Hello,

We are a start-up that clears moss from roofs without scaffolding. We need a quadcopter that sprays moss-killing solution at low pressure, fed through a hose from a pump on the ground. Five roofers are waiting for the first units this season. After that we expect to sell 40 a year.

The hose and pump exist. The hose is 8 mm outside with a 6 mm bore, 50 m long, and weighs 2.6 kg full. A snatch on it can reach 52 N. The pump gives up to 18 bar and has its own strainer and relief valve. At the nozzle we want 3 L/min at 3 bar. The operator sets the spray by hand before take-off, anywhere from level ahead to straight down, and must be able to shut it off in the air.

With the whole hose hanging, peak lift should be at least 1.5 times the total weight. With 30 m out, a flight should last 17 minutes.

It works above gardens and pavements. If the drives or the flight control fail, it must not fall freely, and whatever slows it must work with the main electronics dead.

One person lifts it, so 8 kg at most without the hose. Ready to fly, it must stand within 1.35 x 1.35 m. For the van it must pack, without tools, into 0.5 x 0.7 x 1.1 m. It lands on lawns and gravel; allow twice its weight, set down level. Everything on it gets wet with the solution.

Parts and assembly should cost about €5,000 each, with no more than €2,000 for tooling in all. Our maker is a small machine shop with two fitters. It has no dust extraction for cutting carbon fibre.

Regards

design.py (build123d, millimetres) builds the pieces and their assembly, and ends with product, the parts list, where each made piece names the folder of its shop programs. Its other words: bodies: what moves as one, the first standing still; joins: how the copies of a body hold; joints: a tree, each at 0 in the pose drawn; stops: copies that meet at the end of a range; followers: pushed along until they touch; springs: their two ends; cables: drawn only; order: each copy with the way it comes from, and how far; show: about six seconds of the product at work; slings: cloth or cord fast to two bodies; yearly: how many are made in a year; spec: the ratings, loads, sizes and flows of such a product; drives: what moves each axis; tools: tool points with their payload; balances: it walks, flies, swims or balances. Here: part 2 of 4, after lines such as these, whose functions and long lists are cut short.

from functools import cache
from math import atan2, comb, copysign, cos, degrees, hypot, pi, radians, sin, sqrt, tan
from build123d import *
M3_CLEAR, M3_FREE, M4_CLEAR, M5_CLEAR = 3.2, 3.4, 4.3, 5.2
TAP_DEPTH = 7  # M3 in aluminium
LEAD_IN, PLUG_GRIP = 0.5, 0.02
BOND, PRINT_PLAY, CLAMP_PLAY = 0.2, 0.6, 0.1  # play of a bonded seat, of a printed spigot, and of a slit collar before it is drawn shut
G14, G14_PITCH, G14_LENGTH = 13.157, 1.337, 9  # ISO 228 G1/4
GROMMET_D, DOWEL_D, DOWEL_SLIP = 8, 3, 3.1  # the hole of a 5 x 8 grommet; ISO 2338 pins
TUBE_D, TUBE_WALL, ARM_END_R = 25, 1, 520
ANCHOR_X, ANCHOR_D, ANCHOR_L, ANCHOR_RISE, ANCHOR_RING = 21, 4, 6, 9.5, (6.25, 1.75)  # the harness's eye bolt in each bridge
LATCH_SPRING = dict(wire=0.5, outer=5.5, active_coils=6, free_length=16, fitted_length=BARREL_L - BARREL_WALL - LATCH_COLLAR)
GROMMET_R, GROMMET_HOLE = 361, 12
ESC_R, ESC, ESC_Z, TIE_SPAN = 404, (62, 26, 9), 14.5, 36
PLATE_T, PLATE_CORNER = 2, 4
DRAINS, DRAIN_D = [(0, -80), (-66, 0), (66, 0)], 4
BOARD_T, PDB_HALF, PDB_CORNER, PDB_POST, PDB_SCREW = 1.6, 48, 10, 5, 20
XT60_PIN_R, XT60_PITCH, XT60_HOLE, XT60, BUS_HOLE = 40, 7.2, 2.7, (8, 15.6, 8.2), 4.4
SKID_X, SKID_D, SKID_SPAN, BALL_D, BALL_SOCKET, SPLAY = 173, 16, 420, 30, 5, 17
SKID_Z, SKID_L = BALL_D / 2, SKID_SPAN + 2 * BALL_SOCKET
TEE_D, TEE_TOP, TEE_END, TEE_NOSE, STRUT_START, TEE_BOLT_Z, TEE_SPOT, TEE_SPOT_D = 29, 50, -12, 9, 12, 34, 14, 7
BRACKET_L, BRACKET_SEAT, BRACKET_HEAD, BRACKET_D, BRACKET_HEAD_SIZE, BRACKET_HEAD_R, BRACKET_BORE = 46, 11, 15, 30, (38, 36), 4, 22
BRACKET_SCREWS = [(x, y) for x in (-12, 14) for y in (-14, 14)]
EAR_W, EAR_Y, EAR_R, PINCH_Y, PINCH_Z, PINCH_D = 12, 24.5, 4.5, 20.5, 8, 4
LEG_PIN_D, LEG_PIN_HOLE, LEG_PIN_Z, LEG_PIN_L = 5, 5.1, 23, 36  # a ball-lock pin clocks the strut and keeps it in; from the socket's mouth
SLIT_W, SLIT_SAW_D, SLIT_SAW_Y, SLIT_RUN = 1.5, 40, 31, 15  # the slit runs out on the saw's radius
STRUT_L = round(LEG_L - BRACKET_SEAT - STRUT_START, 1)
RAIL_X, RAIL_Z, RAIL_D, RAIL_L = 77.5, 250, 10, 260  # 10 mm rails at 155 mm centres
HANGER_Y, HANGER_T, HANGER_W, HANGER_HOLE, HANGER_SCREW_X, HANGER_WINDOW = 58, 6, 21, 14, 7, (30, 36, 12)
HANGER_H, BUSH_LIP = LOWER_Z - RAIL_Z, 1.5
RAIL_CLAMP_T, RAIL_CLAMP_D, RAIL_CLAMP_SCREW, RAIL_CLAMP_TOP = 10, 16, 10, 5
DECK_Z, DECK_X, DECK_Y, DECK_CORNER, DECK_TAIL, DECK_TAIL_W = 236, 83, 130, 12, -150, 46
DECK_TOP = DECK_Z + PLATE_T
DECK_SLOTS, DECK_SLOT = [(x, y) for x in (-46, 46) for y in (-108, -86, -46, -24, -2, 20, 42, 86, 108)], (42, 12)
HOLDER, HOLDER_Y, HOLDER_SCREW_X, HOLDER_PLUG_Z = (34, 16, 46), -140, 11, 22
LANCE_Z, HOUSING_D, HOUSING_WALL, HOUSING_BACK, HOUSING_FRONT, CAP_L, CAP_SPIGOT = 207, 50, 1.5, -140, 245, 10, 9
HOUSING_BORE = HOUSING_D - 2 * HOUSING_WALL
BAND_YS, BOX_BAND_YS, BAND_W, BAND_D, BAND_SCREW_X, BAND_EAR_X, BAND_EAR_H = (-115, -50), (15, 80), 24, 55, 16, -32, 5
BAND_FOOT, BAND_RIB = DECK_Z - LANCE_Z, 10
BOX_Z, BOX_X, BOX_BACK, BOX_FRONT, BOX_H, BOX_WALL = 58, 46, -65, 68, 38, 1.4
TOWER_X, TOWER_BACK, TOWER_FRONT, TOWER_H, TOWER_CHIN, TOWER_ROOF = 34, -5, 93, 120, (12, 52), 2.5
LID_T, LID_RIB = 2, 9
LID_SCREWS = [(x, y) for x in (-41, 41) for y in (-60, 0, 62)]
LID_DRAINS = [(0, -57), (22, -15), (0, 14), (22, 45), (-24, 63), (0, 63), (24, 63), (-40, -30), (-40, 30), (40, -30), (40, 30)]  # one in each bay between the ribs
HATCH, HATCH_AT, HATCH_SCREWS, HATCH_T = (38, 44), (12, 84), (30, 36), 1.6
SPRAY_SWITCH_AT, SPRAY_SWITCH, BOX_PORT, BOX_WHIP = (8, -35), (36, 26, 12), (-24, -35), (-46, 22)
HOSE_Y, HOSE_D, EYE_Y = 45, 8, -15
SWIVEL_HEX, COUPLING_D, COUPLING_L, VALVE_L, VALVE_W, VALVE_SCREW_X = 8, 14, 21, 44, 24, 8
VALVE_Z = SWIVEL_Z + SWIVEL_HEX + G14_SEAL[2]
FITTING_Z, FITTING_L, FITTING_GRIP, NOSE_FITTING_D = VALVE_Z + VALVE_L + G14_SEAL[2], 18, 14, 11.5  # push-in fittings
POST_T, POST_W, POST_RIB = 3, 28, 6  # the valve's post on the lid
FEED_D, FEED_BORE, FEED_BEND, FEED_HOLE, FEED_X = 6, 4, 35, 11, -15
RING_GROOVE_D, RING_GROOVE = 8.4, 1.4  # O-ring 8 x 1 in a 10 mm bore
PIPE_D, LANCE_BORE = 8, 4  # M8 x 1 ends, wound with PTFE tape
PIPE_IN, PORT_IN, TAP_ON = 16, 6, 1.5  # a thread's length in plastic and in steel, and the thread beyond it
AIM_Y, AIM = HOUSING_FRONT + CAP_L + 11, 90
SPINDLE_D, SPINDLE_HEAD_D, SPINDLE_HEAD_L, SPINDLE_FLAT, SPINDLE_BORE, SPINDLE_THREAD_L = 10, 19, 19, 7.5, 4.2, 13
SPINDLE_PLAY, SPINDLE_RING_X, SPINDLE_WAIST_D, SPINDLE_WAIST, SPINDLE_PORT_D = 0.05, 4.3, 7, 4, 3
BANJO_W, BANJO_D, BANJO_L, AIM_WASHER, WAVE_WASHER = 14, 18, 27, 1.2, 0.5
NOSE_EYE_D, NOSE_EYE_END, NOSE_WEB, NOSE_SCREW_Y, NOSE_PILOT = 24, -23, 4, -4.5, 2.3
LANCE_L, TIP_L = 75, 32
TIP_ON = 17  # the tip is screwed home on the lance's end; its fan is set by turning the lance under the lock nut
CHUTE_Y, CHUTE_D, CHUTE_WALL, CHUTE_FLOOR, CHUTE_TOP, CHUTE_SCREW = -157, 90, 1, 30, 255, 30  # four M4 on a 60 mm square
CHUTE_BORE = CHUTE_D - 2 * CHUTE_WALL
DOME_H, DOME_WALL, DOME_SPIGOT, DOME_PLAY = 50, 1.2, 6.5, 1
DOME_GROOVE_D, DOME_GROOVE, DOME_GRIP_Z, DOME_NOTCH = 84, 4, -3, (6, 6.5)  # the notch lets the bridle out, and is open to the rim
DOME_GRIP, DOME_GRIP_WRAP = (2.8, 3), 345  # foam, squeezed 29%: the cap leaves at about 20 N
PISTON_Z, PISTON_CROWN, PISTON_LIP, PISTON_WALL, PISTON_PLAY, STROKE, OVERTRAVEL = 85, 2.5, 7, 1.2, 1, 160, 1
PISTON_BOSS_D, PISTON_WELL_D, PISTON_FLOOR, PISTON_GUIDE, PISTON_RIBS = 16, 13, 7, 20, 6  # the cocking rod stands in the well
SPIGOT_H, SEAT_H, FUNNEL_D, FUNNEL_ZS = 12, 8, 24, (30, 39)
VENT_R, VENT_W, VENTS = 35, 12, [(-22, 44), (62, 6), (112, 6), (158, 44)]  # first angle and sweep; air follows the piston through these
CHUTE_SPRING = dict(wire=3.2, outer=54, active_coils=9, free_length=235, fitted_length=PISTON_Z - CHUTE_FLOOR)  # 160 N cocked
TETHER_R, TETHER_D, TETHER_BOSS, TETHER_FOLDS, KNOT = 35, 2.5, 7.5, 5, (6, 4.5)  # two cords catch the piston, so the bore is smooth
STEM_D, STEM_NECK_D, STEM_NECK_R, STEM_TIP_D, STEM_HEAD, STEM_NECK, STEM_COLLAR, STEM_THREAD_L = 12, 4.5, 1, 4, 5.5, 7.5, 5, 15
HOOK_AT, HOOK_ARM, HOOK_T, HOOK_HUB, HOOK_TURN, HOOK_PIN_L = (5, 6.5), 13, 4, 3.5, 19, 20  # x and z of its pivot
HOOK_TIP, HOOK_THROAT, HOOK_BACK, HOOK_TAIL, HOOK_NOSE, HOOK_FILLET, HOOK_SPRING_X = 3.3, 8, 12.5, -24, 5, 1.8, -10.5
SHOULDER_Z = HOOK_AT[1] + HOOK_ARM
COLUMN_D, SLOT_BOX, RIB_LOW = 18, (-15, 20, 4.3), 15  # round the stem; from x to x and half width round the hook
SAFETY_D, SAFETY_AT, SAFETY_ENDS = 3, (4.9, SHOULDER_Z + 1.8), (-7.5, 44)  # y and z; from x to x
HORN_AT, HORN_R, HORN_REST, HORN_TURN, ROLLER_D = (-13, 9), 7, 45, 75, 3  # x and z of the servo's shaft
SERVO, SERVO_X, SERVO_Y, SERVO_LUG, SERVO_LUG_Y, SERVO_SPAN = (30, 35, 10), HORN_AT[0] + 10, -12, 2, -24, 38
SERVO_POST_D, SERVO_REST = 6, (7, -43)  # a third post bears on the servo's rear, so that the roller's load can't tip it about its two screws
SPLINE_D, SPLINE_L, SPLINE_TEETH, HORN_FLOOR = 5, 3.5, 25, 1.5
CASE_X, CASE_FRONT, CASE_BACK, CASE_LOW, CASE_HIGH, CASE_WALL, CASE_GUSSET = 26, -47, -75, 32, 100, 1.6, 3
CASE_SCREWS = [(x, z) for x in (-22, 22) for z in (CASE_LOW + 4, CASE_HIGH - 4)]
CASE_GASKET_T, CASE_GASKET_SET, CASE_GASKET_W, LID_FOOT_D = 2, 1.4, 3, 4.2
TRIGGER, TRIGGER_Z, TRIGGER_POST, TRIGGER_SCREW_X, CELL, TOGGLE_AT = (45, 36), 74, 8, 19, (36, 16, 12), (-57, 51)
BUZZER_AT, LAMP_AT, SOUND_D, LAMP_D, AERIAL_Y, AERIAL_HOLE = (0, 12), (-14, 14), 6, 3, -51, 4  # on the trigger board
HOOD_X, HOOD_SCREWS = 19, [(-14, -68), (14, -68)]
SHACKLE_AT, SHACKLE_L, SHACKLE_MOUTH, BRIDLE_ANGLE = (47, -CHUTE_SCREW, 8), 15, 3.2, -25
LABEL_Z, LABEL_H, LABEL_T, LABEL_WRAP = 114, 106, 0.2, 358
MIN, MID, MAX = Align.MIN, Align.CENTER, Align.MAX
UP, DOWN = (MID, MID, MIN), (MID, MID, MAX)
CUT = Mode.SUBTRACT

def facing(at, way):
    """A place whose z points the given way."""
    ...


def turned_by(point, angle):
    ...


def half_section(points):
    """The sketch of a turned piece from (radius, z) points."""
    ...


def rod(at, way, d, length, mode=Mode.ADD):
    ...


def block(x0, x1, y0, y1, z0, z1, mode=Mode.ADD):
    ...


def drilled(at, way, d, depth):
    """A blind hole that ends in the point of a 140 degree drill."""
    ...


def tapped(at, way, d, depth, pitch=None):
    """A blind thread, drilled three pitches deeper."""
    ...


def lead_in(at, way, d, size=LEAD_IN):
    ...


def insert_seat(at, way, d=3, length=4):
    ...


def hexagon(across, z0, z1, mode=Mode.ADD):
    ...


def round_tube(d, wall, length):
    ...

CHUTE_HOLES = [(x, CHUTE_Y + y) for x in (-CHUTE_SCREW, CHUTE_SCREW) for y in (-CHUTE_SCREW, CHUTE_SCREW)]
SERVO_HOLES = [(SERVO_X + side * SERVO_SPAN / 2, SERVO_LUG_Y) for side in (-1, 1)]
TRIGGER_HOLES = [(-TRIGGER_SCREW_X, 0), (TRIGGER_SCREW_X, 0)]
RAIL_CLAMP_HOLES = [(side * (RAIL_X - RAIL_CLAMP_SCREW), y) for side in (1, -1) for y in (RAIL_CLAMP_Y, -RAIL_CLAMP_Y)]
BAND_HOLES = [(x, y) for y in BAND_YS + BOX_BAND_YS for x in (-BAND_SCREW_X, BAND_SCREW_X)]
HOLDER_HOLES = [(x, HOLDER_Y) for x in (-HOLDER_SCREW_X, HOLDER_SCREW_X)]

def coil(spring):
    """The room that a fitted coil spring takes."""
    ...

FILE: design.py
@cache
def make_speed_controller():
    length, width, height = ESC
    with BuildPart() as controller:
        Box(*ESC, align=UP)
        fillet(controller.edges().filter_by(Axis.X).group_by(Axis.Z)[-1], 2)
        with Locations((0, 0, height)), GridLocations(0, 4, 1, 5):  # heat sink
            Box(TIE_SPAN - 8, 2, 1.5, align=DOWN, mode=CUT)
    return controller.part


@cache
def make_cable_tie():
    _, width, height = ESC
    with BuildPart() as tie:
        with BuildSketch(Plane.YZ):
            for grow, mode in ((1, Mode.ADD), (0, CUT)):
                with BuildSketch(mode=mode):
                    Circle(TUBE_D / 2 + grow)
                    with Locations((0, (ESC_Z + height) / 2)):
                        RectangleRounded(width + 2 * grow, ESC_Z + height + 2 * grow, 2 + grow)
        extrude(amount=1.8, both=True)
        block(-2.5, 2.5, width / 2 + 0.5, width / 2 + 4, 5, 10)
    return tie.part


@cache
def make_arm_grommet():
    """Its lips lie on both faces of the tube's wall."""
    with BuildPart() as grommet:
        rod((-GROMMET_HOLE, 0, 0), (1, 0, 0), TUBE_D + 2, 2 * GROMMET_HOLE)
        rod((0, 0, 0), (0, 0, 1), GROMMET_HOLE + 2, TUBE_D, Mode.INTERSECT)
        with BuildPart(mode=CUT):
            rod((-GROMMET_HOLE, 0, 0), (1, 0, 0), TUBE_D, 2 * GROMMET_HOLE)
            rod((-GROMMET_HOLE, 0, 0), (1, 0, 0), TUBE_D - 2 * TUBE_WALL, 2 * GROMMET_HOLE, CUT)
            rod((0, 0, 0), (0, 0, 1), GROMMET_HOLE, TUBE_D, CUT)
        rod((-GROMMET_HOLE, 0, 0), (1, 0, 0), TUBE_D - 2 * TUBE_WALL - 2, 2 * GROMMET_HOLE, CUT)
        rod((0, 0, 0), (0, 0, 1), GROMMET_HOLE - 1.6, TUBE_D, CUT)
    return grommet.part


@cache
def make_grommet(hole, wall):
    """z = 0 is the wall's upper face."""
    with BuildPart() as grommet:
        rod((0, 0, 1.5), (0, 0, -1), hole + 3, wall + 3)
        rod((0, 0, 0), (0, 0, -1), hole + 3, wall, CUT)
        rod((0, 0, 0), (0, 0, -1), hole, wall)
        rod((0, 0, 1.5), (0, 0, -1), hole - 3, wall + 3, CUT)
    return grommet.part


@cache
def make_tube_plug(d):
    r = d / 2 - TUBE_WALL
    ribs = [p for z in (-2, -5) for p in ((r, z), (r + 0.3, z), (r, z - 1.5))]
    with BuildPart() as plug:
        revolve(half_section([(0, 2), (d / 2 - 1, 2), (d / 2, 1), (d / 2, 0), (r, 0), *ribs, (r - 0.5, -8), (r - 1.5, -8), (r - 1.5, 0), (0, 0)]), Axis.Z)
    return plug.part


@cache
def make_flanged_bush(bore, outside, length, flange_d, flange):
    with BuildPart() as bush:
        rod((0, 0, 0), (0, 0, 1), flange_d, flange)
        rod((0, 0, 0), (0, 0, -1), outside, length - flange)
        rod((0, 0, flange), (0, 0, -1), bore, length, CUT)
    return bush.part


# ---------------------------------------------------------------- legs
BRACKET_TOP = Plane.XY.rotated((0, SPLAY, 0))  # the face on the lower plate; the origin is where the strut's axis meets it
BRACKET_HOLES = [BRACKET_TOP.from_local_coords((x, y, 0)) for x, y in BRACKET_SCREWS]


def bracket_sections():
    """Across the strut: the head under the plate, and the collar with its ears."""
    with BuildSketch() as head:
        x, y = (size / 2 for size in BRACKET_HEAD_SIZE)
        right = [(x, -y), (x, y), (EAR_W / 2 + 1, EAR_Y)]
        Polygon(*right, *[(-u, v) for u, v in right[::-1]], align=None)
        fillet(head.vertices(), BRACKET_HEAD_R)
    with BuildSketch() as collar:
        Circle(BRACKET_D / 2)
        RectangleRounded(EAR_W, EAR_Y, 1, align=(MID, MIN))
        fillet([v for v in collar.vertices() if abs(hypot(v.X, v.Y) - BRACKET_D / 2) < 0.01 and v.Y > 1], EAR_R)
    return head.sketch, collar.sketch


@cache
def make_leg_bracket():
    head, collar = bracket_sections()
    with BuildPart() as bracket:
        extrude(Plane.XY.offset(-BRACKET_HEAD) * head, 2 * BRACKET_HEAD)
        extrude(Plane.XY.offset(-BRACKET_L) * collar, BRACKET_L + BRACKET_HEAD)
        split(bisect_by=BRACKET_TOP, keep=Keep.BOTTOM)
        rod((0, 0, -BRACKET_L), (0, 0, 1), TUBE_D + CLAMP_PLAY, BRACKET_L - BRACKET_SEAT, CUT)
        lead_in((0, 0, -BRACKET_L), (0, 0, 1), TUBE_D + CLAMP_PLAY)
        rod((0, 0, -BRACKET_L), (0, 0, 1), BRACKET_BORE, 2 * BRACKET_L, CUT)
        with BuildSketch(Plane.YZ):
            with Locations((SLIT_SAW_Y, -BRACKET_L)):
                SlotCenterToCenter(2 * SLIT_RUN, SLIT_SAW_D, rotation=90)
        extrude(amount=SLIT_W / 2, both=True, mode=CUT)
        rod((0, PINCH_Y, PINCH_Z - BRACKET_L), (1, 0, 0), M4_CLEAR, EAR_Y, CUT)
        rod((0, PINCH_Y, PINCH_Z - BRACKET_L), (-1, 0, 0), PINCH_D, EAR_Y, CUT)
        rod((-BRACKET_D, 0, LEG_PIN_Z - BRACKET_L), (1, 0, 0), LEG_PIN_HOLE, 2 * BRACKET_D, CUT)
        for at in BRACKET_HOLES:
            tapped(at, -BRACKET_TOP.z_dir, 3, TAP_DEPTH)
    return bracket.part


STRUT_PIN_AT = STRUT_L - (BRACKET_L - BRACKET_SEAT - LEG_PIN_Z)


@cache
def make_leg_strut():
    with BuildPart() as strut:
        round_tube(TUBE_D, TUBE_WALL, STRUT_L)
        rod((-TUBE_D, 0, TEE_BOLT_Z - STRUT_START), (1, 0, 0), M3_CLEAR, 2 * TUBE_D, CUT)
        rod((-TUBE_D, 0, STRUT_PIN_AT), (1, 0, 0), LEG_PIN_HOLE, 2 * TUBE_D, CUT)
    return strut.part


@cache
def make_leg_pin():
    """Its button lets two balls at the tip sink in; they are left out"""
    r = (LEG_PIN_D - 0.04) / 2
    with BuildPart() as pin:
        revolve(half_section([(0, -LEG_PIN_L), (r - LEAD_IN, -LEG_PIN_L), (r, LEAD_IN - LEG_PIN_L), (r, 0), (4.5, 0), (4.5, 2), (3, 4), (3, 8), (5.5, 10), (5.5, 12),
                              (2, 12), (2, 15), (0, 15)]), Axis.Z)
    return pin.part


@cache
def make_skid_tee():
    with BuildPart() as tee:
        rod((0, 0, TEE_END), (0, 0, 1), TEE_D, TEE_TOP - TEE_END)
        fillet(tee.edges().sort_by(Axis.Z)[0], TEE_NOSE)
        chamfer(tee.edges().sort_by(Axis.Z)[-1], LEAD_IN)
        rod((0, 0, STRUT_START), (0, 0, 1), TUBE_D + BOND, TEE_TOP, CUT)
        lead_in((0, 0, TEE_TOP), (0, 0, -1), TUBE_D + BOND)
        rod((0, -TEE_D, 0), (0, 1, 0), SKID_D + BOND, 2 * TEE_D, CUT)
        rod((0, 0, 0), (0, 0, -1), 4, -TEE_END, CUT)
        rod((-TEE_D, 0, TEE_BOLT_Z), (1, 0, 0), M3_CLEAR, 2 * TEE_D, CUT)
        for side in (-1, 1):
            rod((side * TEE_SPOT, 0, TEE_BOLT_Z), (side, 0, 0), TEE_SPOT_D, 2, CUT)
    return tee.part


@cache
def make_skid():
    with BuildPart() as skid:
        round_tube(SKID_D, TUBE_WALL, SKID_L)
    return skid.part


BALL_GRIP = SKID_D - 0.8


@cache
def make_skid_cap():
    """The skid enters from -z and stretches the bore."""
    with BuildPart() as cap:
        Sphere(BALL_D / 2)
        block(-BALL_D, BALL_D, -BALL_D, BALL_D, -BALL_D, 3.5 - BALL_D / 2, CUT)
        rod((0, 0, BALL_SOCKET), (0, 0, -1), BALL_GRIP, BALL_D, CUT)
        lead_in((0, 0, 3.5 - BALL_D / 2), (0, 0, 1), BALL_GRIP)
    return cap.part


# ---------------------------------------------------------------- rails and deck
def hanger_outline():
    with BuildSketch() as outline:
        Circle(HANGER_W / 2)
        Rectangle(HANGER_W, HANGER_H, align=(MID, MIN))
        Circle(HANGER_HOLE / 2, mode=CUT)
        with Locations((0, HANGER_WINDOW[0])):
            SlotOverall(*HANGER_WINDOW[1:], rotation=90, mode=CUT)
    return outline.sketch


@cache
def make_rail_hanger():
    """The rail's axis is z; y points up to the lower plate."""
    with BuildPart() as hanger:
        extrude(hanger_outline(), HANGER_T / 2, both=True)
        for x in (-HANGER_SCREW_X, HANGER_SCREW_X):
            tapped((x, HANGER_H, 0), (0, -1, 0), 3, TAP_DEPTH)
    return hanger.part


@cache
def make_rail():
    with BuildPart() as rail:
        round_tube(RAIL_D, TUBE_WALL, RAIL_L)
    return rail.part


@cache
def make_rail_clamp():
    """One screw through the slit squeezes the rail and holds the clamp on the deck."""
    foot, inner = DECK_TOP - RAIL_Z, -RAIL_CLAMP_SCREW - 5
    with BuildPart() as clamp:
        rod((0, -RAIL_CLAMP_T / 2, 0), (0, 1, 0), RAIL_CLAMP_D, RAIL_CLAMP_T)
        block(inner, 0, -RAIL_CLAMP_T / 2, RAIL_CLAMP_T / 2, foot, RAIL_CLAMP_TOP)
        block(0, DECK_X - RAIL_X, -RAIL_CLAMP_T / 2, RAIL_CLAMP_T / 2, foot, 0)
        rod((0, -RAIL_CLAMP_T, 0), (0, 1, 0), RAIL_D, 2 * RAIL_CLAMP_T, CUT)
        block(inner, 0, -RAIL_CLAMP_T, RAIL_CLAMP_T, -SLIT_W / 2, SLIT_W / 2, CUT)
        rod((-RAIL_CLAMP_SCREW, 0, foot), (0, 0, 1), M3_FREE, 2 * RAIL_CLAMP_D, CUT)
        for side in (-1, 1):
            lead_in((0, side * RAIL_CLAMP_T / 2, 0), (0, -side, 0), RAIL_D)
    return clamp.part


@cache
def make_deck():
    right = [(DECK_TAIL_W / 2, DECK_TAIL), (DECK_TAIL_W / 2, -DECK_Y), (DECK_X - DECK_CORNER, -DECK_Y), (DECK_X, DECK_CORNER - DECK_Y),
             (DECK_X, DECK_Y - DECK_CORNER), (DECK_X - DECK_CORNER, DECK_Y)]
    with BuildPart() as deck:
        with BuildSketch() as outline:
            Polygon(*right, *[(-x, y) for x, y in right[::-1]], align=None)
            fillet(outline.vertices(), PLATE_CORNER)
            with Locations(*RAIL_CLAMP_HOLES, *BAND_HOLES, *HOLDER_HOLES):
                Circle(M3_CLEAR / 2, mode=CUT)
            with Locations(*DECK_SLOTS):
                SlotOverall(*DECK_SLOT, mode=CUT)
        extrude(amount=PLATE_T)
    return deck.part


@cache
def make_plug_holder():
    width, depth, height = HOLDER
    with BuildPart() as holder:
        Box(*HOLDER, align=UP)
        fillet(holder.edges().filter_by(Axis.Y).group_by(Axis.Z)[-1], 5)
        block(2 - width / 2, width / 2 - 2, XT60[0] / 2 - depth / 2, depth / 2, 8, height - 4, CUT)
        with Locations((0, 0, HOLDER_PLUG_Z)):
            Box(XT60[1] + 0.3, 2 * depth, XT60[2] + 0.3, mode=CUT)
        for x in (-HOLDER_SCREW_X, HOLDER_SCREW_X):
            insert_seat((x, 0, 0), (0, 0, 1))
    return holder.part


# ---------------------------------------------------------------- spray unit
@cache
def make_lance_housing():
    with BuildPart() as housing:
        rod((0, HOUSING_BACK, 0), (0, 1, 0), HOUSING_D, HOUSING_FRONT - HOUSING_BACK)
        rod((0, HOUSING_BACK, 0), (0, 1, 0), HOUSING_BORE, HOUSING_FRONT - HOUSING_BACK, CUT)
        rod((0, HOSE_Y, 0), (0, 0, -1), FEED_HOLE, HOUSING_D, CUT)
        rod((0, HOUSING_FRONT + NOSE_SCREW_Y, 0), (0, 0, -1), M3_CLEAR, HOUSING_D, CUT)
    return housing.part


def cap_features():
    """A rounded end with a spigot for the housing; y points out of the tube."""
    spigot = (HOUSING_BORE - PRINT_PLAY) / 2
    with BuildSketch() as section:
        Polygon((0, CAP_L), (0, CAP_L - 2), (spigot - 4, CAP_L - 2), (spigot - 1.5, 2), (spigot - 1.5, -CAP_SPIGOT), (spigot - LEAD_IN, -CAP_SPIGOT),
                (spigot, LEAD_IN - CAP_SPIGOT), (spigot, 0), (HOUSING_D / 2, 0), (HOUSING_D / 2, CAP_L), align=None)
        fillet(section.vertices().group_by(Axis.X)[-1].sort_by(Axis.Y)[-1], 7)
    revolve(section.sketch, Axis.Y)


@cache
def make_tail_cap():
    with BuildPart() as cap:
        cap_features()
    return cap.part


@cache
def make_nose_cap():
    """The spindle is bonded in its D-shaped eye; its hood and its pad stop the lance at both ends of the aim."""
    axis, half, eye = AIM_Y - HOUSING_FRONT, BANJO_D / 2, Plane.YZ.offset(-BANJO_W / 2 - 0.5)
    with BuildPart() as cap:
        cap_features()
        with BuildPart():
            block(-NOSE_WEB / 2, NOSE_WEB / 2, 1, CAP_L - 2, -HOUSING_D, HOUSING_D)
            block(-3.5, 3.5, 1 - CAP_SPIGOT, 1, -HOUSING_D, 10 - HOUSING_BORE / 2)
            rod((0, -CAP_SPIGOT, 0), (0, 1, 0), HOUSING_BORE - 2, CAP_SPIGOT + CAP_L, Mode.INTERSECT)
        with BuildPart():  # the screw's pad lies on the housing's bore
            block(-3.5, 3.5, 1 - CAP_SPIGOT, 0, -HOUSING_D, 2 - HOUSING_BORE / 2)
            rod((0, -CAP_SPIGOT, 0), (0, 1, 0), HOUSING_BORE, CAP_SPIGOT, Mode.INTERSECT)
        rod((0, NOSE_SCREW_Y, -HOUSING_BORE / 2), (0, 0, 1), NOSE_PILOT, 10, CUT)
        with BuildSketch(eye):
            with Locations((axis, 0)):
                Circle(NOSE_EYE_D / 2)
                Rectangle(axis - CAP_L + 5, NOSE_EYE_D, align=(MAX, MID))
        extrude(amount=NOSE_EYE_END - eye.origin.X)
        with BuildSketch(eye):
            with Locations((axis, 0)):
                Circle((SPINDLE_HEAD_D + BOND) / 2)
            Rectangle(axis - SPINDLE_FLAT - BOND / 2, NOSE_EYE_D, align=(MIN, MID), mode=CUT)
        extrude(amount=-HOUSING_D, mode=CUT)
        rod((FEED_X, axis, 0), (0, -1, 0), NOSE_FITTING_D + 0.5, axis + CAP_SPIGOT, CUT)
        with BuildSketch(Plane.YZ):
            Polygon((CAP_L - 2, half + 1), (axis + 6, half + 1), (axis + 8, half), (axis + 14, half), (axis + 14, half + 4), (CAP_L - 2, half + 12), align=None)
            Polygon((CAP_L - 1, -half - 8), (axis - half, -half - 8), (axis - half, -half + 1), (CAP_L - 1, -half + 2), align=None)
        extrude(amount=BANJO_W / 2 - 2, both=True)
    return cap.part


def band_features(y, z):
    """A slit ring round the housing, with ears for a pinch screw and a foot for the deck."""
    rod((0, y - BAND_W / 2, z), (0, 1, 0), BAND_D, BAND_W)
    block(-BAND_SCREW_X - 4.5, BAND_SCREW_X + 4.5, y - 5, y + 5, z + 15, z + BAND_FOOT)
    block(BAND_EAR_X - 4.5, -HOUSING_D / 2, y - 5, y + 5, z - BAND_EAR_H, z + BAND_EAR_H)
    rod((0, y - BAND_W / 2, z), (0, 1, 0), HOUSING_D, BAND_W, CUT)
    block(-BAND_D, 0, y - BAND_W / 2, y + BAND_W / 2, z - SLIT_W / 2, z + SLIT_W / 2, CUT)
    rod((BAND_EAR_X, y, z - BAND_EAR_H), (0, 0, 1), M3_FREE, 2 * BAND_EAR_H, CUT)
    for side in (-1, 1):
        insert_seat((side * BAND_SCREW_X, y, z + BAND_FOOT), (0, 0, -1))
        lead_in((0, y + side * BAND_W / 2, z), (0, -side, 0), HOUSING_D)


@cache
def make_housing_band():
    with BuildPart() as band:
        band_features(0, 0)
    return band.part


def box_room(inset):
    with BuildPart() as room:
        block(inset - BOX_X, BOX_X - inset, BOX_BACK + inset, BOX_FRONT - inset, 0, BOX_H - inset)
        fillet(room.edges().filter_by(Axis.Z), 4 - inset)
        with BuildPart() as tower:
            with BuildSketch(Plane.YZ):
                top = TOWER_H - TOWER_ROOF * (inset > 0)
                Polygon((TOWER_BACK + inset, 0), (BOX_FRONT - inset, 0), (BOX_FRONT - inset, TOWER_CHIN[0] + inset / 3), (TOWER_FRONT - inset, TOWER_CHIN[1] + inset / 3),
                        (TOWER_FRONT - inset, top), (TOWER_BACK + inset, top), align=None)
            extrude(amount=TOWER_X - inset, both=True)
    return room.part


HATCH_HOLES = [(HATCH_AT[0] + x * HATCH_SCREWS[0] / 2, HATCH_AT[1] + z * HATCH_SCREWS[1] / 2) for x in (-1, 1) for z in (-1, 1)]


@cache
def make_valve_box():
    with BuildPart() as box:
        add(box_room(0))
        add(box_room(BOX_WALL), mode=CUT)
        for x, y in LID_SCREWS:
            rod((x, y, 0), (0, 0, 1), 8.4, BOX_H - 1)
            insert_seat((x, y, 0), (0, 0, 1))
        for x, z in HATCH_HOLES:
            rod((x, TOWER_BACK, z), (0, 1, 0), 5.5, 7)
            rod((x, TOWER_BACK, z), (0, 1, 0), 1.8, 6, CUT)
        block(HATCH_AT[0] - 11, HATCH_AT[0] + 11, TOWER_BACK, TOWER_BACK + BOX_WALL, HATCH_AT[1] - 14, HATCH_AT[1] + 14, CUT)
        rod((0, HOSE_Y, TOWER_H), (0, 0, -1), FEED_HOLE, TOWER_ROOF, CUT)
        rod((*BOX_PORT, BOX_H), (0, 0, -1), GROMMET_D, BOX_WALL, CUT)
        rod((-BOX_X, *BOX_WHIP), (1, 0, 0), 6.3, BOX_WALL, CUT)
        for y in BOX_BAND_YS:
            block(-14, 14, y - BAND_W / 2, y + BAND_W / 2, TOWER_H - 1, TOWER_H + 7)
            block(BAND_SCREW_X, TOWER_X, y - BAND_RIB / 2, y + BAND_RIB / 2, TOWER_H - 1, DECK_Z - BOX_Z)  # takes the hose's pull past the slit ring
            band_features(y, LANCE_Z - BOX_Z)
    return box.part


POST_Y, VALVE_SCREW_Z = HOSE_Y + VALVE_W / 2, VALVE_Z + VALVE_L / 2


@cache
def make_box_lid():
    """Its post carries the valve, and its collar takes the hose's side pull off the swivel."""
    top = VALVE_SCREW_Z - BOX_Z + 6
    with BuildPart() as lid:
        block(-BOX_X, BOX_X, BOX_BACK, BOX_FRONT, -LID_T, 0)
        fillet(lid.edges().filter_by(Axis.Z), 4)
        for y in (EYE_Y - 10, EYE_Y + 10, HOSE_Y - 13, HOSE_Y + 13):
            block(-BOX_X + 10, BOX_X - 10, y - 1, y + 1, 0, LID_RIB)
        for x in (-BOX_X + 11, BOX_X - 11):
            block(x - 1, x + 1, BOX_BACK + BOX_WALL + 0.3, BOX_FRONT - BOX_WALL - 0.3, 0, LID_RIB)
        block(-POST_W / 2, POST_W / 2, POST_Y, POST_Y + POST_T, 0, top)
        for side in (-1, 1):
            block(side * (POST_W / 2 - 1.5), side * POST_W / 2, POST_Y, POST_Y + POST_T + POST_RIB, 0, top)
            rod((side * VALVE_SCREW_X, POST_Y, VALVE_SCREW_Z - BOX_Z), (0, 1, 0), M3_FREE, POST_T, CUT)
        rod((0, EYE_Y, 0), (0, 0, 1), 20, 2)
        rod((0, HOSE_Y, 0), (0, 0, 1), COUPLING_D + 5, LID_RIB)
        for at, d in (((0, EYE_Y), 6.4), ((0, HOSE_Y), COUPLING_D + PRINT_PLAY), *((p, DRAIN_D) for p in LID_DRAINS), *((p, M3_FREE) for p in LID_SCREWS)):
            rod((*at, -LID_T), (0, 0, 1), d, LID_T + LID_RIB, CUT)
    return lid.part


@cache
def make_valve_hatch():
    """Behind it the feed tube is pushed into its fitting, and freed."""
    with BuildPart() as hatch:
        with BuildSketch():
            RectangleRounded(*HATCH, 3)
            with GridLocations(*HATCH_SCREWS, 2, 2):
                Circle(1.25, mode=CUT)
        extrude(amount=HATCH_T)
        Box(21.4, 27.4, BOX_WALL, align=DOWN)
    return hatch.part


def ring_groove(at, way):
    start = Vector(at) - Vector(way) * RING_GROOVE / 2
    rod(start, way, SPINDLE_D + 1, RING_GROOVE, CUT)
    rod(start, way, RING_GROOVE_D, RING_GROOVE)


FEED_START, FEED_END = FITTING_Z + FITTING_L - FITTING_GRIP, AIM_Y - SPINDLE_FLAT - FITTING_L + FITTING_GRIP


@cache
def make_feed_tube():
    """One length from the valve to the spindle, with no joint inside the housing."""
    corners = [(0, HOSE_Y, FEED_START), (0, HOSE_Y, LANCE_Z), (0, HOSE_Y + 2 * FEED_BEND, LANCE_Z), (FEED_X, FEED_END - 2 * FEED_BEND, LANCE_Z), (FEED_X, FEED_END, LANCE_Z)]
    with BuildPart() as tube:
        with BuildLine() as run:
            FilletPolyline(*corners, radius=FEED_BEND)
        with BuildSketch(Plane(corners[0])):
            Circle(FEED_D / 2)
            Circle(FEED_BORE / 2, mode=CUT)
        sweep(path=run.wire())
    return tube.part


@cache
def make_lance():
    with BuildPart() as lance:
        Cylinder(PIPE_D / 2, LANCE_L, align=UP)
        chamfer(lance.edges().filter_by(GeomType.CIRCLE), 0.7)
        Cylinder(LANCE_BORE / 2, LANCE_L, align=UP, mode=CUT)
    return lance.part


# The spindle's z runs along the aiming axis, from the middle of the banjo.
SPINDLE_R, SPINDLE_BACK, SPINDLE_STEP = (SPINDLE_D - SPINDLE_PLAY) / 2, -BANJO_W / 2 - SPINDLE_HEAD_L, BANJO_W / 2 - 0.5
SPINDLE_OUTSIDE = [(SPINDLE_HEAD_D / 2 - LEAD_IN, SPINDLE_BACK), (SPINDLE_HEAD_D / 2, SPINDLE_BACK + LEAD_IN), (SPINDLE_HEAD_D / 2, -BANJO_W / 2), (SPINDLE_R, -BANJO_W / 2),
                   (SPINDLE_R, SPINDLE_STEP - 0.3), (SPINDLE_R - 0.3, SPINDLE_STEP), (2.5, SPINDLE_STEP), (2.5, SPINDLE_STEP + SPINDLE_THREAD_L - 0.6),
                   (1.9, SPINDLE_STEP + SPINDLE_THREAD_L)]
SPINDLE_PORT_DEPTH, BANJO_PORT_DEPTH = PORT_IN + TAP_ON + 2, PIPE_IN + TAP_ON + 2


@cache
def make_aim_spindle():
    with BuildPart() as spindle:
        revolve(half_section([(0, SPINDLE_BACK), *SPINDLE_OUTSIDE, (0, SPINDLE_OUTSIDE[-1][1])]), Axis.Z)
        for z in (-SPINDLE_RING_X, SPINDLE_RING_X):
            ring_groove((0, 0, z), (0, 0, 1))
        Cylinder(SPINDLE_D, SPINDLE_WAIST, mode=CUT)
        Cylinder(SPINDLE_WAIST_D / 2, SPINDLE_WAIST)
        drilled((0, 0, SPINDLE_BACK), (0, 0, 1), SPINDLE_BORE, SPINDLE_PORT_D / 2 - SPINDLE_BACK)
        rod((0, 0, SPINDLE_BACK), (0, 0, 1), 5, 6, CUT)
        rod((0, -SPINDLE_D, 0), (0, 1, 0), SPINDLE_PORT_D, 2 * SPINDLE_D, CUT)
        block(-SPINDLE_D, SPINDLE_D, -SPINDLE_HEAD_D, -SPINDLE_FLAT, SPINDLE_BACK, -BANJO_W / 2, CUT)
        drilled((0, -SPINDLE_FLAT, FEED_X), (0, 1, 0), PIPE_D - 1, SPINDLE_PORT_DEPTH)
        rod((0, -SPINDLE_FLAT, FEED_X), (0, 1, 0), PIPE_D, PORT_IN + TAP_ON, CUT)
    return spindle.part


def banjo_outline():
    with BuildSketch() as outline:
        Circle(BANJO_D / 2)
        Rectangle(BANJO_D, BANJO_L, align=(MID, MIN))
    return outline.sketch


@cache
def make_banjo():
    with BuildPart() as banjo:
        extrude(banjo_outline(), BANJO_W / 2, both=True)
        Cylinder(SPINDLE_D / 2, BANJO_W, mode=CUT)
        for side in (-1, 1):
            lead_in((0, 0, side * BANJO_W / 2), (0, 0, -side), SPINDLE_D)
        drilled((0, BANJO_L, 0), (0, -1, 0), PIPE_D - 1, BANJO_PORT_DEPTH)
        rod((0, BANJO_L, 0), (0, -1, 0), PIPE_D, PIPE_IN + TAP_ON, CUT)
        rod((0, 0, 0), (0, 1, 0), SPINDLE_WAIST, BANJO_L, CUT)
    return banjo.part


@cache
def make_nozzle_tip():
    with BuildPart() as tip:
        hexagon(12, 0, PIPE_IN + 2)
        revolve(half_section([(0, PIPE_IN), (5, PIPE_IN), (5, TIP_L - 6), (3.5, TIP_L - 4), (3.5, TIP_L - 1), (2.5, TIP_L), (0, TIP_L)]), Axis.Z)
        rod((0, 0, 0), (0, 0, 1), PIPE_D, TIP_ON, CUT)
        rod((0, 0, 0), (0, 0, 1), LANCE_BORE, TIP_L - 5, CUT)
        rod((0, 0, 0), (0, 0, 1), 2, TIP_L, CUT)
        block(-5, 5, -0.6, 0.6, TIP_L - 2, TIP_L, CUT)
    return tip.part


@cache
def make_swivel_body():
    with BuildPart() as body:
        hexagon(19, 0, SWIVEL_HEX)
        rod((0, 0, SWIVEL_HEX), (0, 0, 1), G14, G14_LENGTH)
        rod((0, 0, 0), (0, 0, 1), 10, 6, CUT)
        rod((0, 0, 0), (0, 0, 1), 6, SWIVEL_HEX + G14_LENGTH, CUT)
    return body.part


@cache
def make_hose_coupling():
    r, end = COUPLING_D / 2, -COUPLING_L
    with BuildPart() as coupling:
        revolve(half_section([(3, 6), (5, 6), (5, 0), (r, 0), (r, end + 3), (5.5, end + 3), (5.5, end + 1.5), (r, end + 1.5), (r, end),
                              (HOSE_D / 2, end), (HOSE_D / 2, -5), (3, -5)]), Axis.Z)
    return coupling.part


def push_in_socket(d):
    """The body and release collet of a fitting; its teeth and seal grip the tube."""
    rod((0, 0, 0), (0, 0, 1), d, FITTING_L - 3)
    rod((0, 0, 0), (0, 0, 1), FEED_D + 2, FITTING_L)
    rod((0, 0, FITTING_L), (0, 0, -1), d - 1, 1.5)
    rod((0, 0, FITTING_L), (0, 0, -1), FEED_D - 2 * PLUG_GRIP, FITTING_GRIP, CUT)


@cache
def make_valve_fitting():
    with BuildPart() as fitting:
        hexagon(17, 0, 5)
        rod((0, 0, 0), (0, 0, -1), G14, G14_LENGTH)
        push_in_socket(12)
        rod((0, 0, -G14_LENGTH), (0, 0, 1), FEED_BORE, G14_LENGTH + FITTING_L, CUT)
    return fitting.part


@cache
def make_nose_fitting():
    """It is tightened by the hexagon in its bore, onto the O-ring in its face; that ring is left out"""
    with BuildPart() as fitting:
        rod((0, 0, 0), (0, 0, -1), PIPE_D, PORT_IN)
        push_in_socket(NOSE_FITTING_D)
        hexagon(FEED_BORE, -PORT_IN, FITTING_L - FITTING_GRIP, CUT)
    return fitting.part


COIL_END, VALVE_THREAD = -VALVE_W / 2 - 26, 6


@cache
def make_spray_valve():
    with BuildPart() as valve:
        Box(VALVE_W, VALVE_W, VALVE_L, align=UP)
        chamfer(valve.edges().filter_by(Axis.Z), 1)
        block(-11, 11, COIL_END, -VALVE_W / 2, VALVE_L / 2 - 14, VALVE_L / 2 + 14)
        rod((0, COIL_END, VALVE_L / 2), (0, -1, 0), 12, 3)
        rod((0, 0, 0), (0, 0, 1), G14, G14_LENGTH, CUT)
        rod((0, 0, VALVE_L), (0, 0, -1), G14, G14_LENGTH, CUT)
        rod((0, 0, 0), (0, 0, 1), 6, VALVE_L, CUT)
        for side in (-1, 1):
            rod((side * VALVE_SCREW_X, VALVE_W / 2, VALVE_L / 2), (0, -1, 0), 3, VALVE_THREAD, CUT)
    return valve.part


EYE_DROP = 17


@cache
def make_hose_eye():
    with BuildPart() as eye:
        rod((0, 0, 0), (0, 0, -1), 17, 5)
        rod((0, 0, 0), (0, 0, 1), 6, 14)
        with Locations(facing((0, 0, -EYE_DROP), (0, 1, 0))):
            Torus(11, 3)
    return eye.part


@cache
def make_harness_eye():
    with BuildPart() as eye:
        shank(ANCHOR_D, ANCHOR_L)
        Cone(4.5, 3, 4, align=UP)
        with Locations(facing((0, 0, ANCHOR_RISE), (0, 1, 0))):
            Torus(*ANCHOR_RING)
    return eye.part


# ---------------------------------------------------------------- parachute launcher
CASE_PORT, LID_Y, FLOOR_LOW = (0, CASE_BACK + 6), CASE_BACK - CASE_GASKET_SET, CHUTE_FLOOR - 3
SEAT_R = CHUTE_SPRING["outer"] / 2 - CHUTE_SPRING["wire"] - 0.6  # the spring's guides in base and piston
HOOK_TOP, HOOK_SPRING_Z, SERVO_TOP = SHOULDER_Z + HOOK_NOSE, HOOK_AT[1] + HOOK_HUB, HORN_AT[1] + SERVO[2] / 2

STEM_FOOT, STEM_TOP_Z = SHOULDER_Z - STEM_HEAD, SHOULDER_Z + STEM_NECK + STEM_COLLAR
TETHERS = [(0, -TETHER_R), (0, TETHER_R)]


@cache
def make_launcher_base():
    """Pedestal, spring seat, the stem's funnel, the hook's housing and the trigger's case in one."""
    floor, spigot, column, bore = FLOOR_LOW, (CHUTE_BORE - PRINT_PLAY) / 2, COLUMN_D / 2, (STEM_D + PRINT_PLAY) / 2
    (box_left, box_right, box_half), slot = SLOT_BOX, (HOOK_T + PRINT_PLAY) / 2
    tail_stop = HOOK_AT[1] + HOOK_HUB / cos(radians(HOOK_TURN)) + (HOOK_AT[0] - box_left) * tan(radians(HOOK_TURN))
    with BuildPart() as base:
        revolve(half_section([(0, 0), (column, 0), (column, floor), (CHUTE_D / 2, floor), (CHUTE_D / 2, CHUTE_FLOOR), (spigot, CHUTE_FLOOR), (spigot, CHUTE_FLOOR + SPIGOT_H - LEAD_IN),
                              (spigot - LEAD_IN, CHUTE_FLOOR + SPIGOT_H), (spigot - 1.5, CHUTE_FLOOR + SPIGOT_H), (spigot - 1.5, CHUTE_FLOOR), (SEAT_R, CHUTE_FLOOR),
                              (SEAT_R, CHUTE_FLOOR + SEAT_H - LEAD_IN), (SEAT_R - LEAD_IN, CHUTE_FLOOR + SEAT_H), (SEAT_R - 1.5, CHUTE_FLOOR + SEAT_H), (SEAT_R - 1.5, CHUTE_FLOOR),
                              (column, CHUTE_FLOOR), (FUNNEL_D / 2 + 1.5, FUNNEL_ZS[1]), (0, FUNNEL_ZS[1])]), Axis.Z)
        with Locations((0, 0, CHUTE_FLOOR)), PolarLocations(0, 4):
            Box(SEAT_R - 1, 2, SEAT_H, align=(MIN, MID, MIN))
        for x, y in CHUTE_HOLES:
            low = RIB_LOW * (y < CHUTE_Y)  # the rear ribs pass over the servo
            with Locations(Pos(0, 0, low) * Rot(0, 0, degrees(atan2(y - CHUTE_Y, x)))):
                Box(CHUTE_SCREW * sqrt(2), 2, floor - low, align=(MIN, MID, MIN))
            rod((x, y - CHUTE_Y, 0), (0, 0, 1), 10, CHUTE_FLOOR)
        x, y, z = SHACKLE_AT  # this clip only stows the shackle: the canopy pulls it out upward
        with BuildSketch(Plane.XZ.offset(-y)):
            Polygon((CHUTE_SCREW, 1), (x, 1), (x, z - 3), (CHUTE_SCREW, z - 1), align=None)
            with Locations((x, z)):
                Circle(3.7)
                Circle(2.05, mode=CUT)
                Rectangle(SHACKLE_MOUTH, 4, align=(MID, MIN), mode=CUT)
        extrude(amount=2, both=True)
        for x, y in CHUTE_HOLES:
            insert_seat((x, y - CHUTE_Y, 0), (0, 0, 1), 4, 6)
            rod((x, y - CHUTE_Y, 0), (0, 0, 1), 4.2, 12, CUT)
        with BuildSketch(Plane.XY.offset(floor)):
            for first, arc in VENTS:
                SlotArc(Edge.make_circle(VENT_R, start_angle=first, end_angle=first + arc), VENT_W)
        extrude(amount=CHUTE_FLOOR - floor, mode=CUT)
        block(box_left, box_right, -box_half, box_half, 0, floor)
        rod((HOOK_AT[0], SERVO_Y + 0.5, HOOK_AT[1]), (0, 1, 0), 7, HOOK_PIN_L + 1.5)
        block(SAFETY_ENDS[1] - 2.5, SAFETY_ENDS[1], SAFETY_AT[0] - 3.5, SAFETY_AT[0] + 3.5, SAFETY_AT[1] - 3.5, floor)
        for x, y in (*SERVO_HOLES, SERVO_REST):
            rod((x, y, SERVO_TOP), (0, 0, 1), SERVO_POST_D, floor - SERVO_TOP)
        for x, y in SERVO_HOLES:
            rod((x, y, SERVO_TOP), (0, 0, 1), 1.8, 9, CUT)
        revolve(half_section([(0, STEM_FOOT - 2), (bore, STEM_FOOT - 2), (bore, FUNNEL_ZS[0]), (FUNNEL_D / 2, FUNNEL_ZS[1]), (0, FUNNEL_ZS[1])]), Axis.Z, mode=CUT)
        block(0, box_right - 1.4, -slot, slot, 0, HOOK_TOP, CUT)  # its roof stops the shut hook
        block(box_left, 0, -slot, slot, 0, tail_stop, CUT)
        rod((HOOK_SPRING_X, 0, 0), (0, 0, 1), LATCH_SPRING["outer"] + PRINT_PLAY, HOOK_SPRING_Z + LATCH_SPRING["fitted_length"], CUT)
        rod((HOOK_AT[0], SERVO_Y, HOOK_AT[1]), (0, 1, 0), DOWEL_SLIP, HOOK_PIN_L + 0.4, CUT)  # the servo shuts the pin in
        rod((SAFETY_ENDS[0] - 0.5, *SAFETY_AT), (1, 0, 0), SAFETY_D + 0.3, CHUTE_D, CUT)
        lead_in((SAFETY_ENDS[1], *SAFETY_AT), (-1, 0, 0), SAFETY_D + 0.3)
        block(-CASE_X, CASE_X, CASE_FRONT, -30, floor, CHUTE_FLOOR - 0.2)
        with BuildPart():
            block(-CASE_X, CASE_X, CASE_BACK, -30, CASE_LOW, CASE_HIGH)
            block(-CASE_X, CASE_X, CASE_FRONT, -30, floor, CASE_LOW)
            block(CASE_WALL - CASE_X, CASE_X - CASE_WALL, CASE_BACK, CASE_FRONT, CASE_LOW + CASE_WALL, CASE_HIGH - CASE_WALL, CUT)
            block(CASE_WALL - CASE_X, CASE_X - CASE_WALL, CASE_FRONT + CASE_WALL, -30, CHUTE_FLOOR, CASE_HIGH, CUT)
            rod((0, 0, CHUTE_FLOOR - 0.2), (0, 0, 1), CHUTE_D + 0.6, CASE_HIGH, CUT)
        for side in (-1, 1):  # gussets carry the case on the rear posts
            with BuildSketch(Plane.YZ.offset(side * CASE_X)):
                Polygon((-CHUTE_SCREW, RIB_LOW), (-CHUTE_SCREW, floor), (CASE_FRONT, floor), (CASE_FRONT, CASE_LOW), (CASE_BACK + 5, CASE_LOW), align=None)
            extrude(amount=CASE_GUSSET, dir=(-side, 0, 0))
        for x, z in CASE_SCREWS:
            rod((x, CASE_BACK, z), (0, 1, 0), 5.5, 9)
            rod((x, CASE_BACK, z), (0, 1, 0), 1.8, 7.5, CUT)
        for x in (-TRIGGER_SCREW_X, TRIGGER_SCREW_X):
            rod((x, CASE_FRONT, TRIGGER_Z), (0, -1, 0), 5.5, TRIGGER_POST)
            rod((x, CASE_FRONT - TRIGGER_POST, TRIGGER_Z), (0, 1, 0), 1.8, 6, CUT)
        rod((-CASE_X, *TOGGLE_AT), (1, 0, 0), 12, 3)
        rod((-CASE_X, *TOGGLE_AT), (1, 0, 0), 6.2, 3, CUT)
        rod((*CASE_PORT, CASE_LOW), (0, 0, 1), 8, CASE_WALL, CUT)
        rod((0, AERIAL_Y, CASE_HIGH), (0, 0, -1), AERIAL_HOLE, CASE_WALL, CUT)
        for x, y in TETHERS:
            rod((x, y, floor), (0, 0, 1), TETHER_D + 0.5, CHUTE_FLOOR - floor, CUT)
    return base.part


@cache
def make_trigger_lid():
    """Its feet limit the gasket's squeeze."""
    with BuildPart() as lid:
        block(-CASE_X, CASE_X, -CASE_WALL, 0, CASE_LOW, CASE_HIGH)
        for x, z in CASE_SCREWS:
            rod((x, 0, z), (0, 1, 0), LID_FOOT_D, CASE_GASKET_SET)
            rod((x, CASE_GASKET_SET, z), (0, -1, 0), 2.5, CASE_GASKET_SET + CASE_WALL, CUT)
        for (x, z), d in ((BUZZER_AT, SOUND_D), (LAMP_AT, LAMP_D + BOND)):
            rod((x, 0, TRIGGER_Z + z), (0, -1, 0), d, CASE_WALL, CUT)
    return lid.part


@cache
def make_case_gasket():
    height = CASE_HIGH - CASE_LOW
    with BuildPart() as gasket:
        with BuildSketch():
            with Locations((0, CASE_LOW + height / 2)):
                Rectangle(2 * CASE_X, height)
                Rectangle(2 * (CASE_X - CASE_GASKET_W), height - 2 * CASE_GASKET_W, mode=CUT)
            with Locations(*CASE_SCREWS):
                Rectangle(8, 8)
                Circle(LID_FOOT_D / 2, mode=CUT)
        extrude(amount=CASE_GASKET_T)
    return gasket.part


@cache
def make_vent_membrane():
    with BuildPart() as membrane:
        Cylinder(SOUND_D / 2 + 2.5, 0.3, align=UP)
    return membrane.part


@cache
def make_light_pipe():
    with BuildPart() as pipe:
        Cylinder(LAMP_D / 2 + 0.8, 0.8, align=UP)
        Cylinder(LAMP_D / 2, 19, align=DOWN)
    return pipe.part


@cache
def make_release_hood():
    with BuildPart() as hood:
        for inset, mode in ((0, Mode.ADD), (CASE_WALL, CUT)):
            with BuildSketch() as plan:
                with Locations((0, CASE_BACK + inset)):
                    Rectangle(2 * (HOOD_X - inset), CASE_FRONT - CASE_BACK - 0.5 - inset, align=(MID, MIN))
                fillet(plan.vertices().group_by(Axis.Y)[0], 7 - inset)
            extrude(amount=CASE_LOW - 0.4, mode=mode)
        for x, y in HOOD_SCREWS:
            rod((x, y, 0), (0, 0, 1), 7.5, 10)
            rod((x, y, 0), (0, 0, 1), 2.3, 9, CUT)
    return hood.part


@cache
def make_trigger_board():
    with BuildPart() as board:
        with BuildSketch():
            Rectangle(*TRIGGER)
            with Locations(*TRIGGER_HOLES):
                Circle(1.2, mode=CUT)
        extrude(amount=BOARD_T)
    return board.part


@cache
def make_launcher_tube():
    with BuildPart() as tube:
        round_tube(CHUTE_D, CHUTE_WALL, CHUTE_TOP - CHUTE_FLOOR)
    return tube.part


@cache
def make_launcher_label():
    """Adhesive film, left blank."""
    with BuildPart() as label:
        with BuildSketch(Plane.XZ):
            with Locations((CHUTE_D / 2, 0)):
                Rectangle(LABEL_T, LABEL_H, align=(MIN, MIN))
        revolve(axis=Axis.Z, revolution_arc=LABEL_WRAP)
    return label.part


@cache
def make_launcher_spring():
    return coil(CHUTE_SPRING)


PISTON_R, PISTON_SKIRT = (CHUTE_BORE - PISTON_PLAY) / 2, PISTON_Z - CHUTE_FLOOR - SPIGOT_H - OVERTRAVEL


@cache
def make_piston():
    """The piston is over half as long as it is wide, so it can't wedge; the lip keeps cloth out of the gap."""
    foot, boss, well, inside = STEM_TOP_Z - PISTON_Z, PISTON_BOSS_D / 2, PISTON_WELL_D / 2, PISTON_R - PISTON_WALL
    with BuildPart() as piston:
        revolve(half_section([(0, foot), (STEM_D / 2, foot), (boss, foot + 6), (boss, 0), (SEAT_R - 1.5, 0), (SEAT_R - 1.5, -PISTON_GUIDE), (SEAT_R - LEAD_IN, -PISTON_GUIDE),
                              (SEAT_R, 3 - PISTON_GUIDE), (SEAT_R, 0), (inside, 0), (inside, -PISTON_SKIRT), (PISTON_R - 0.3, -PISTON_SKIRT), (PISTON_R, 1 - PISTON_SKIRT),
                              (PISTON_R, PISTON_LIP), (PISTON_R - 1, PISTON_LIP), (PISTON_R - 3.5, PISTON_CROWN), (0, PISTON_CROWN)]), Axis.Z)
        with PolarLocations(0, PISTON_RIBS):
            Box(SEAT_R - 1, 1.6, PISTON_GUIDE - 2, align=(MIN, MID, MAX))
        for x, y in TETHERS:
            rod((x, y, 0), (0, 0, -1), KNOT[0] + 4, TETHER_BOSS)
            block(-1, 1, y, copysign(inside + 0.3, y), -TETHER_BOSS, 0)
            rod((x, y, 0), (0, 0, -1), TETHER_D + 0.5, TETHER_BOSS, CUT)
            rod((x, y, PISTON_CROWN), (0, 0, -1), KNOT[0] + 0.5, KNOT[1] + 0.5, CUT)
        rod((0, 0, foot + PISTON_FLOOR), (0, 0, 1), 2 * well, PISTON_Z, CUT)
        rod((0, 0, foot), (0, 0, 1), M5_CLEAR + 0.2, PISTON_FLOOR, CUT)
        lead_in((0, 0, foot), (0, 0, 1), M5_CLEAR + 0.2)
    return piston.part


@cache
def make_piston_tether():
    """It is knotted under the floor and in the crown, and lies folded beside the spring; its slack is the piston's stroke."""
    low, high, knot = CHUTE_FLOOR + 2, PISTON_Z - TETHER_BOSS - 2, PISTON_Z + PISTON_CROWN - KNOT[1] - 0.5
    r = (high - low) / (2 * TETHER_FOLDS + 2)
    swing = (STROKE + high - low + 2 * r - (TETHER_FOLDS + 1) * pi * r) / TETHER_FOLDS / 2
    with BuildPart() as tether:
        with BuildLine(Plane.XZ) as run:
            Line((0, FLOOR_LOW), (0, low))
            here = TangentArc((0, low), (r, low + r), tangent=(0, 1)) @ 1
            for k in range(TETHER_FOLDS):
                side, z = (-1) ** k, low + (2 * k + 1) * r
                Line(here, (side * swing, z))
                here = TangentArc((side * swing, z), (side * swing, z + 2 * r), tangent=(side, 0)) @ 1
            Line(here, (side * r, high - r))
            TangentArc((side * r, high - r), (0, high), tangent=(-side, 0))
            Line((0, high), (0, knot))
        with BuildSketch(Plane.XY.offset(FLOOR_LOW)):
            Circle(TETHER_D / 2)
        sweep(path=run.wire())
        rod((0, 0, FLOOR_LOW), (0, 0, -1), *KNOT)
        rod((0, 0, knot), (0, 0, 1), *KNOT)
    return tether.part


STEM_NOSE = [(STEM_TIP_D / 2, STEM_FOOT), (STEM_D / 2, SHOULDER_Z - 1)]
STEM_TOP = [(STEM_D / 2, STEM_TOP_Z), (2.5, STEM_TOP_Z), (2.5, STEM_TOP_Z + STEM_THREAD_L - 0.6), (1.9, STEM_TOP_Z + STEM_THREAD_L)]


@cache
def make_release_stem():
    """Its cone pushes the hook aside when the piston is cocked; the hook and the safety pin stand over its flat shoulder."""
    neck = [(STEM_D / 2, SHOULDER_Z), (STEM_NECK_D / 2, SHOULDER_Z), (STEM_NECK_D / 2, SHOULDER_Z + STEM_NECK), (STEM_D / 2, SHOULDER_Z + STEM_NECK)]
    with BuildPart() as stem:
        revolve(half_section([(0, STEM_FOOT), *STEM_NOSE, *neck, *STEM_TOP, (0, STEM_TOP[-1][1])]), Axis.Z)
        for z, radius in ((SHOULDER_Z, STEM_NECK_R), (SHOULDER_Z + STEM_NECK, STEM_NECK_R), (STEM_TOP_Z, LEAD_IN)):
            fillet(stem.edges().filter_by(GeomType.CIRCLE).filter_by_position(Axis.Z, z - 0.1, z + 0.1).sort_by(SortBy.RADIUS)[0], radius)
    return stem.part


def hook_outline():
    """Round its pivot, which lies under the shoulder: the spring's pull can't turn the hook."""
    tip, throat, back, tail = (x - HOOK_AT[0] for x in (HOOK_TIP, HOOK_THROAT, HOOK_BACK, HOOK_TAIL))
    top, hollows = HOOK_ARM + HOOK_NOSE, [(throat, HOOK_ARM), (throat, HOOK_HUB), (tail + 10, 0)]
    with BuildSketch() as outline:
        Polygon((tail, 0), hollows[2], (-HOOK_HUB, -HOOK_HUB), (back - HOOK_HUB, -HOOK_HUB), (back, 0), (back, top), (tip + HOOK_NOSE - 1, top), (tip, HOOK_ARM + 1), (tip, HOOK_ARM),
                *hollows[:2], (tail, HOOK_HUB), align=None)
        fillet([v for v in outline.vertices() if any(hypot(v.X - x, v.Y - y) < 0.01 for x, y in hollows)], HOOK_FILLET)
    return outline.sketch


@cache
def make_release_hook():
    """Bronze on hardened steel, greased with PTFE grease. The servo's roller lifts its tail, but isn't tied to it."""
    with BuildPart() as hook:
        extrude(hook_outline(), HOOK_T / 2, both=True)
        Cylinder(DOWEL_SLIP / 2, HOOK_T, mode=CUT)
    return hook.part


@cache
def make_safety_pin():
    """It stays in for packing and transport, and is drawn before flight."""
    length = SAFETY_ENDS[1] - SAFETY_ENDS[0]
    with BuildPart() as pin:
        revolve(half_section([(0, -length), (SAFETY_D / 2 - LEAD_IN, -length), (SAFETY_D / 2, 1 - length), (SAFETY_D / 2, 0), (2.5, 0), (2.5, 5), (0, 5)]), Axis.Z)
        with Locations(facing((0, 0, 10), (0, 1, 0))):
            Torus(7, 0.6)
    return pin.part


@cache
def make_launcher_cap():
    r, spigot, root = CHUTE_D / 2, (CHUTE_BORE - DOME_PLAY) / 2, DOME_GROOVE_D / 2
    low, high = DOME_GRIP_Z - DOME_GROOVE / 2, DOME_GRIP_Z + DOME_GROOVE / 2
    with BuildPart() as cap:
        with BuildSketch(Plane.XZ):
            with BuildLine():
                Polyline((r - DOME_WALL, DOME_H - r), (root - DOME_WALL, 0), (root - DOME_WALL, -DOME_SPIGOT), (spigot - LEAD_IN, -DOME_SPIGOT),
                         (spigot, LEAD_IN - DOME_SPIGOT), (spigot, low), (root, low), (root, high), (spigot, high), (spigot, 0), (r, 0), (r, DOME_H - r))
                CenterArc((0, DOME_H - r), r, 0, 90)
                Line((0, DOME_H), (0, DOME_H - DOME_WALL))
                CenterArc((0, DOME_H - r), r - DOME_WALL, 0, 90)
            make_face()
        revolve(axis=Axis.Z)
        block(r - 8, r, -DOME_NOTCH[0] / 2, DOME_NOTCH[0] / 2, -DOME_SPIGOT, DOME_NOTCH[1], CUT)
    return cap.part


@cache
def make_cap_grip():
    """An open ring, with its gap at the bridle's notch."""
    with BuildPart() as grip:
        with BuildSketch(Plane.XZ.rotated((0, 0, (360 - DOME_GRIP_WRAP) / 2))):
            with Locations((DOME_GROOVE_D / 2, 0)):
                Rectangle(*DOME_GRIP, align=(MIN, MIN))
        revolve(axis=Axis.Z, revolution_arc=DOME_GRIP_WRAP)
    return grip.part


CANOPY_Z, CANOPY_D, CANOPY_NOSE_D, CANOPY_H = PISTON_Z + PISTON_CROWN, 86, 78, 204


@cache
def make_canopy_pack():
    """It fills the bore, and its nose stands in the cap."""
    shoulder, r, nose = CHUTE_TOP - DOME_SPIGOT - 1 - CANOPY_Z, CANOPY_D / 2, CANOPY_NOSE_D / 2
    with BuildPart() as pack:
        revolve(half_section([(0, 0), (nose, 0), (r, 8), (r, shoulder - 8), (nose, shoulder), (nose, CANOPY_H), (0, CANOPY_H)]), Axis.Z)
        fillet(pack.edges().sort_by(Axis.Z)[-1], 34)
    return pack.part


@cache
def make_servo_case():
    width, length, height = SERVO
    with BuildPart() as case:
        block(SERVO_X - width / 2, SERVO_X + width / 2, SERVO_Y - length, SERVO_Y, SERVO_TOP - height, SERVO_TOP)
        fillet(case.edges().filter_by(Axis.Y), 1)
        with BuildSketch(Plane.XY.offset(SERVO_TOP)):
            with Locations((SERVO_X, SERVO_LUG_Y)):
                SlotCenterToCenter(SERVO_SPAN, 6)
            with Locations(*SERVO_HOLES):
                Circle(1.25, mode=CUT)
        extrude(amount=-SERVO_LUG)
        rod((HORN_AT[0], SERVO_Y, HORN_AT[1]), (0, -1, 0), SPLINE_D + 0.05, 6, CUT)
    return case.part


# Output and horn have z = 0 on the servo's face, and the horn's arm along x.
def spline_section():
    with BuildSketch() as section:
        Polygon(*[turned_by((SPLINE_D / 2 - 0.3 * (k % 2), 0), 180 * k / SPLINE_TEETH) for k in range(2 * SPLINE_TEETH)], align=None)
    return section.sketch


@cache
def make_servo_output():
    with BuildPart() as output:
        rod((0, 0, 0), (0, 0, -1), SPLINE_D, 6)
        extrude(spline_section(), SPLINE_L)
        rod((0, 0, SPLINE_L), (0, 0, -1), 3, 6, CUT)
    return output.part
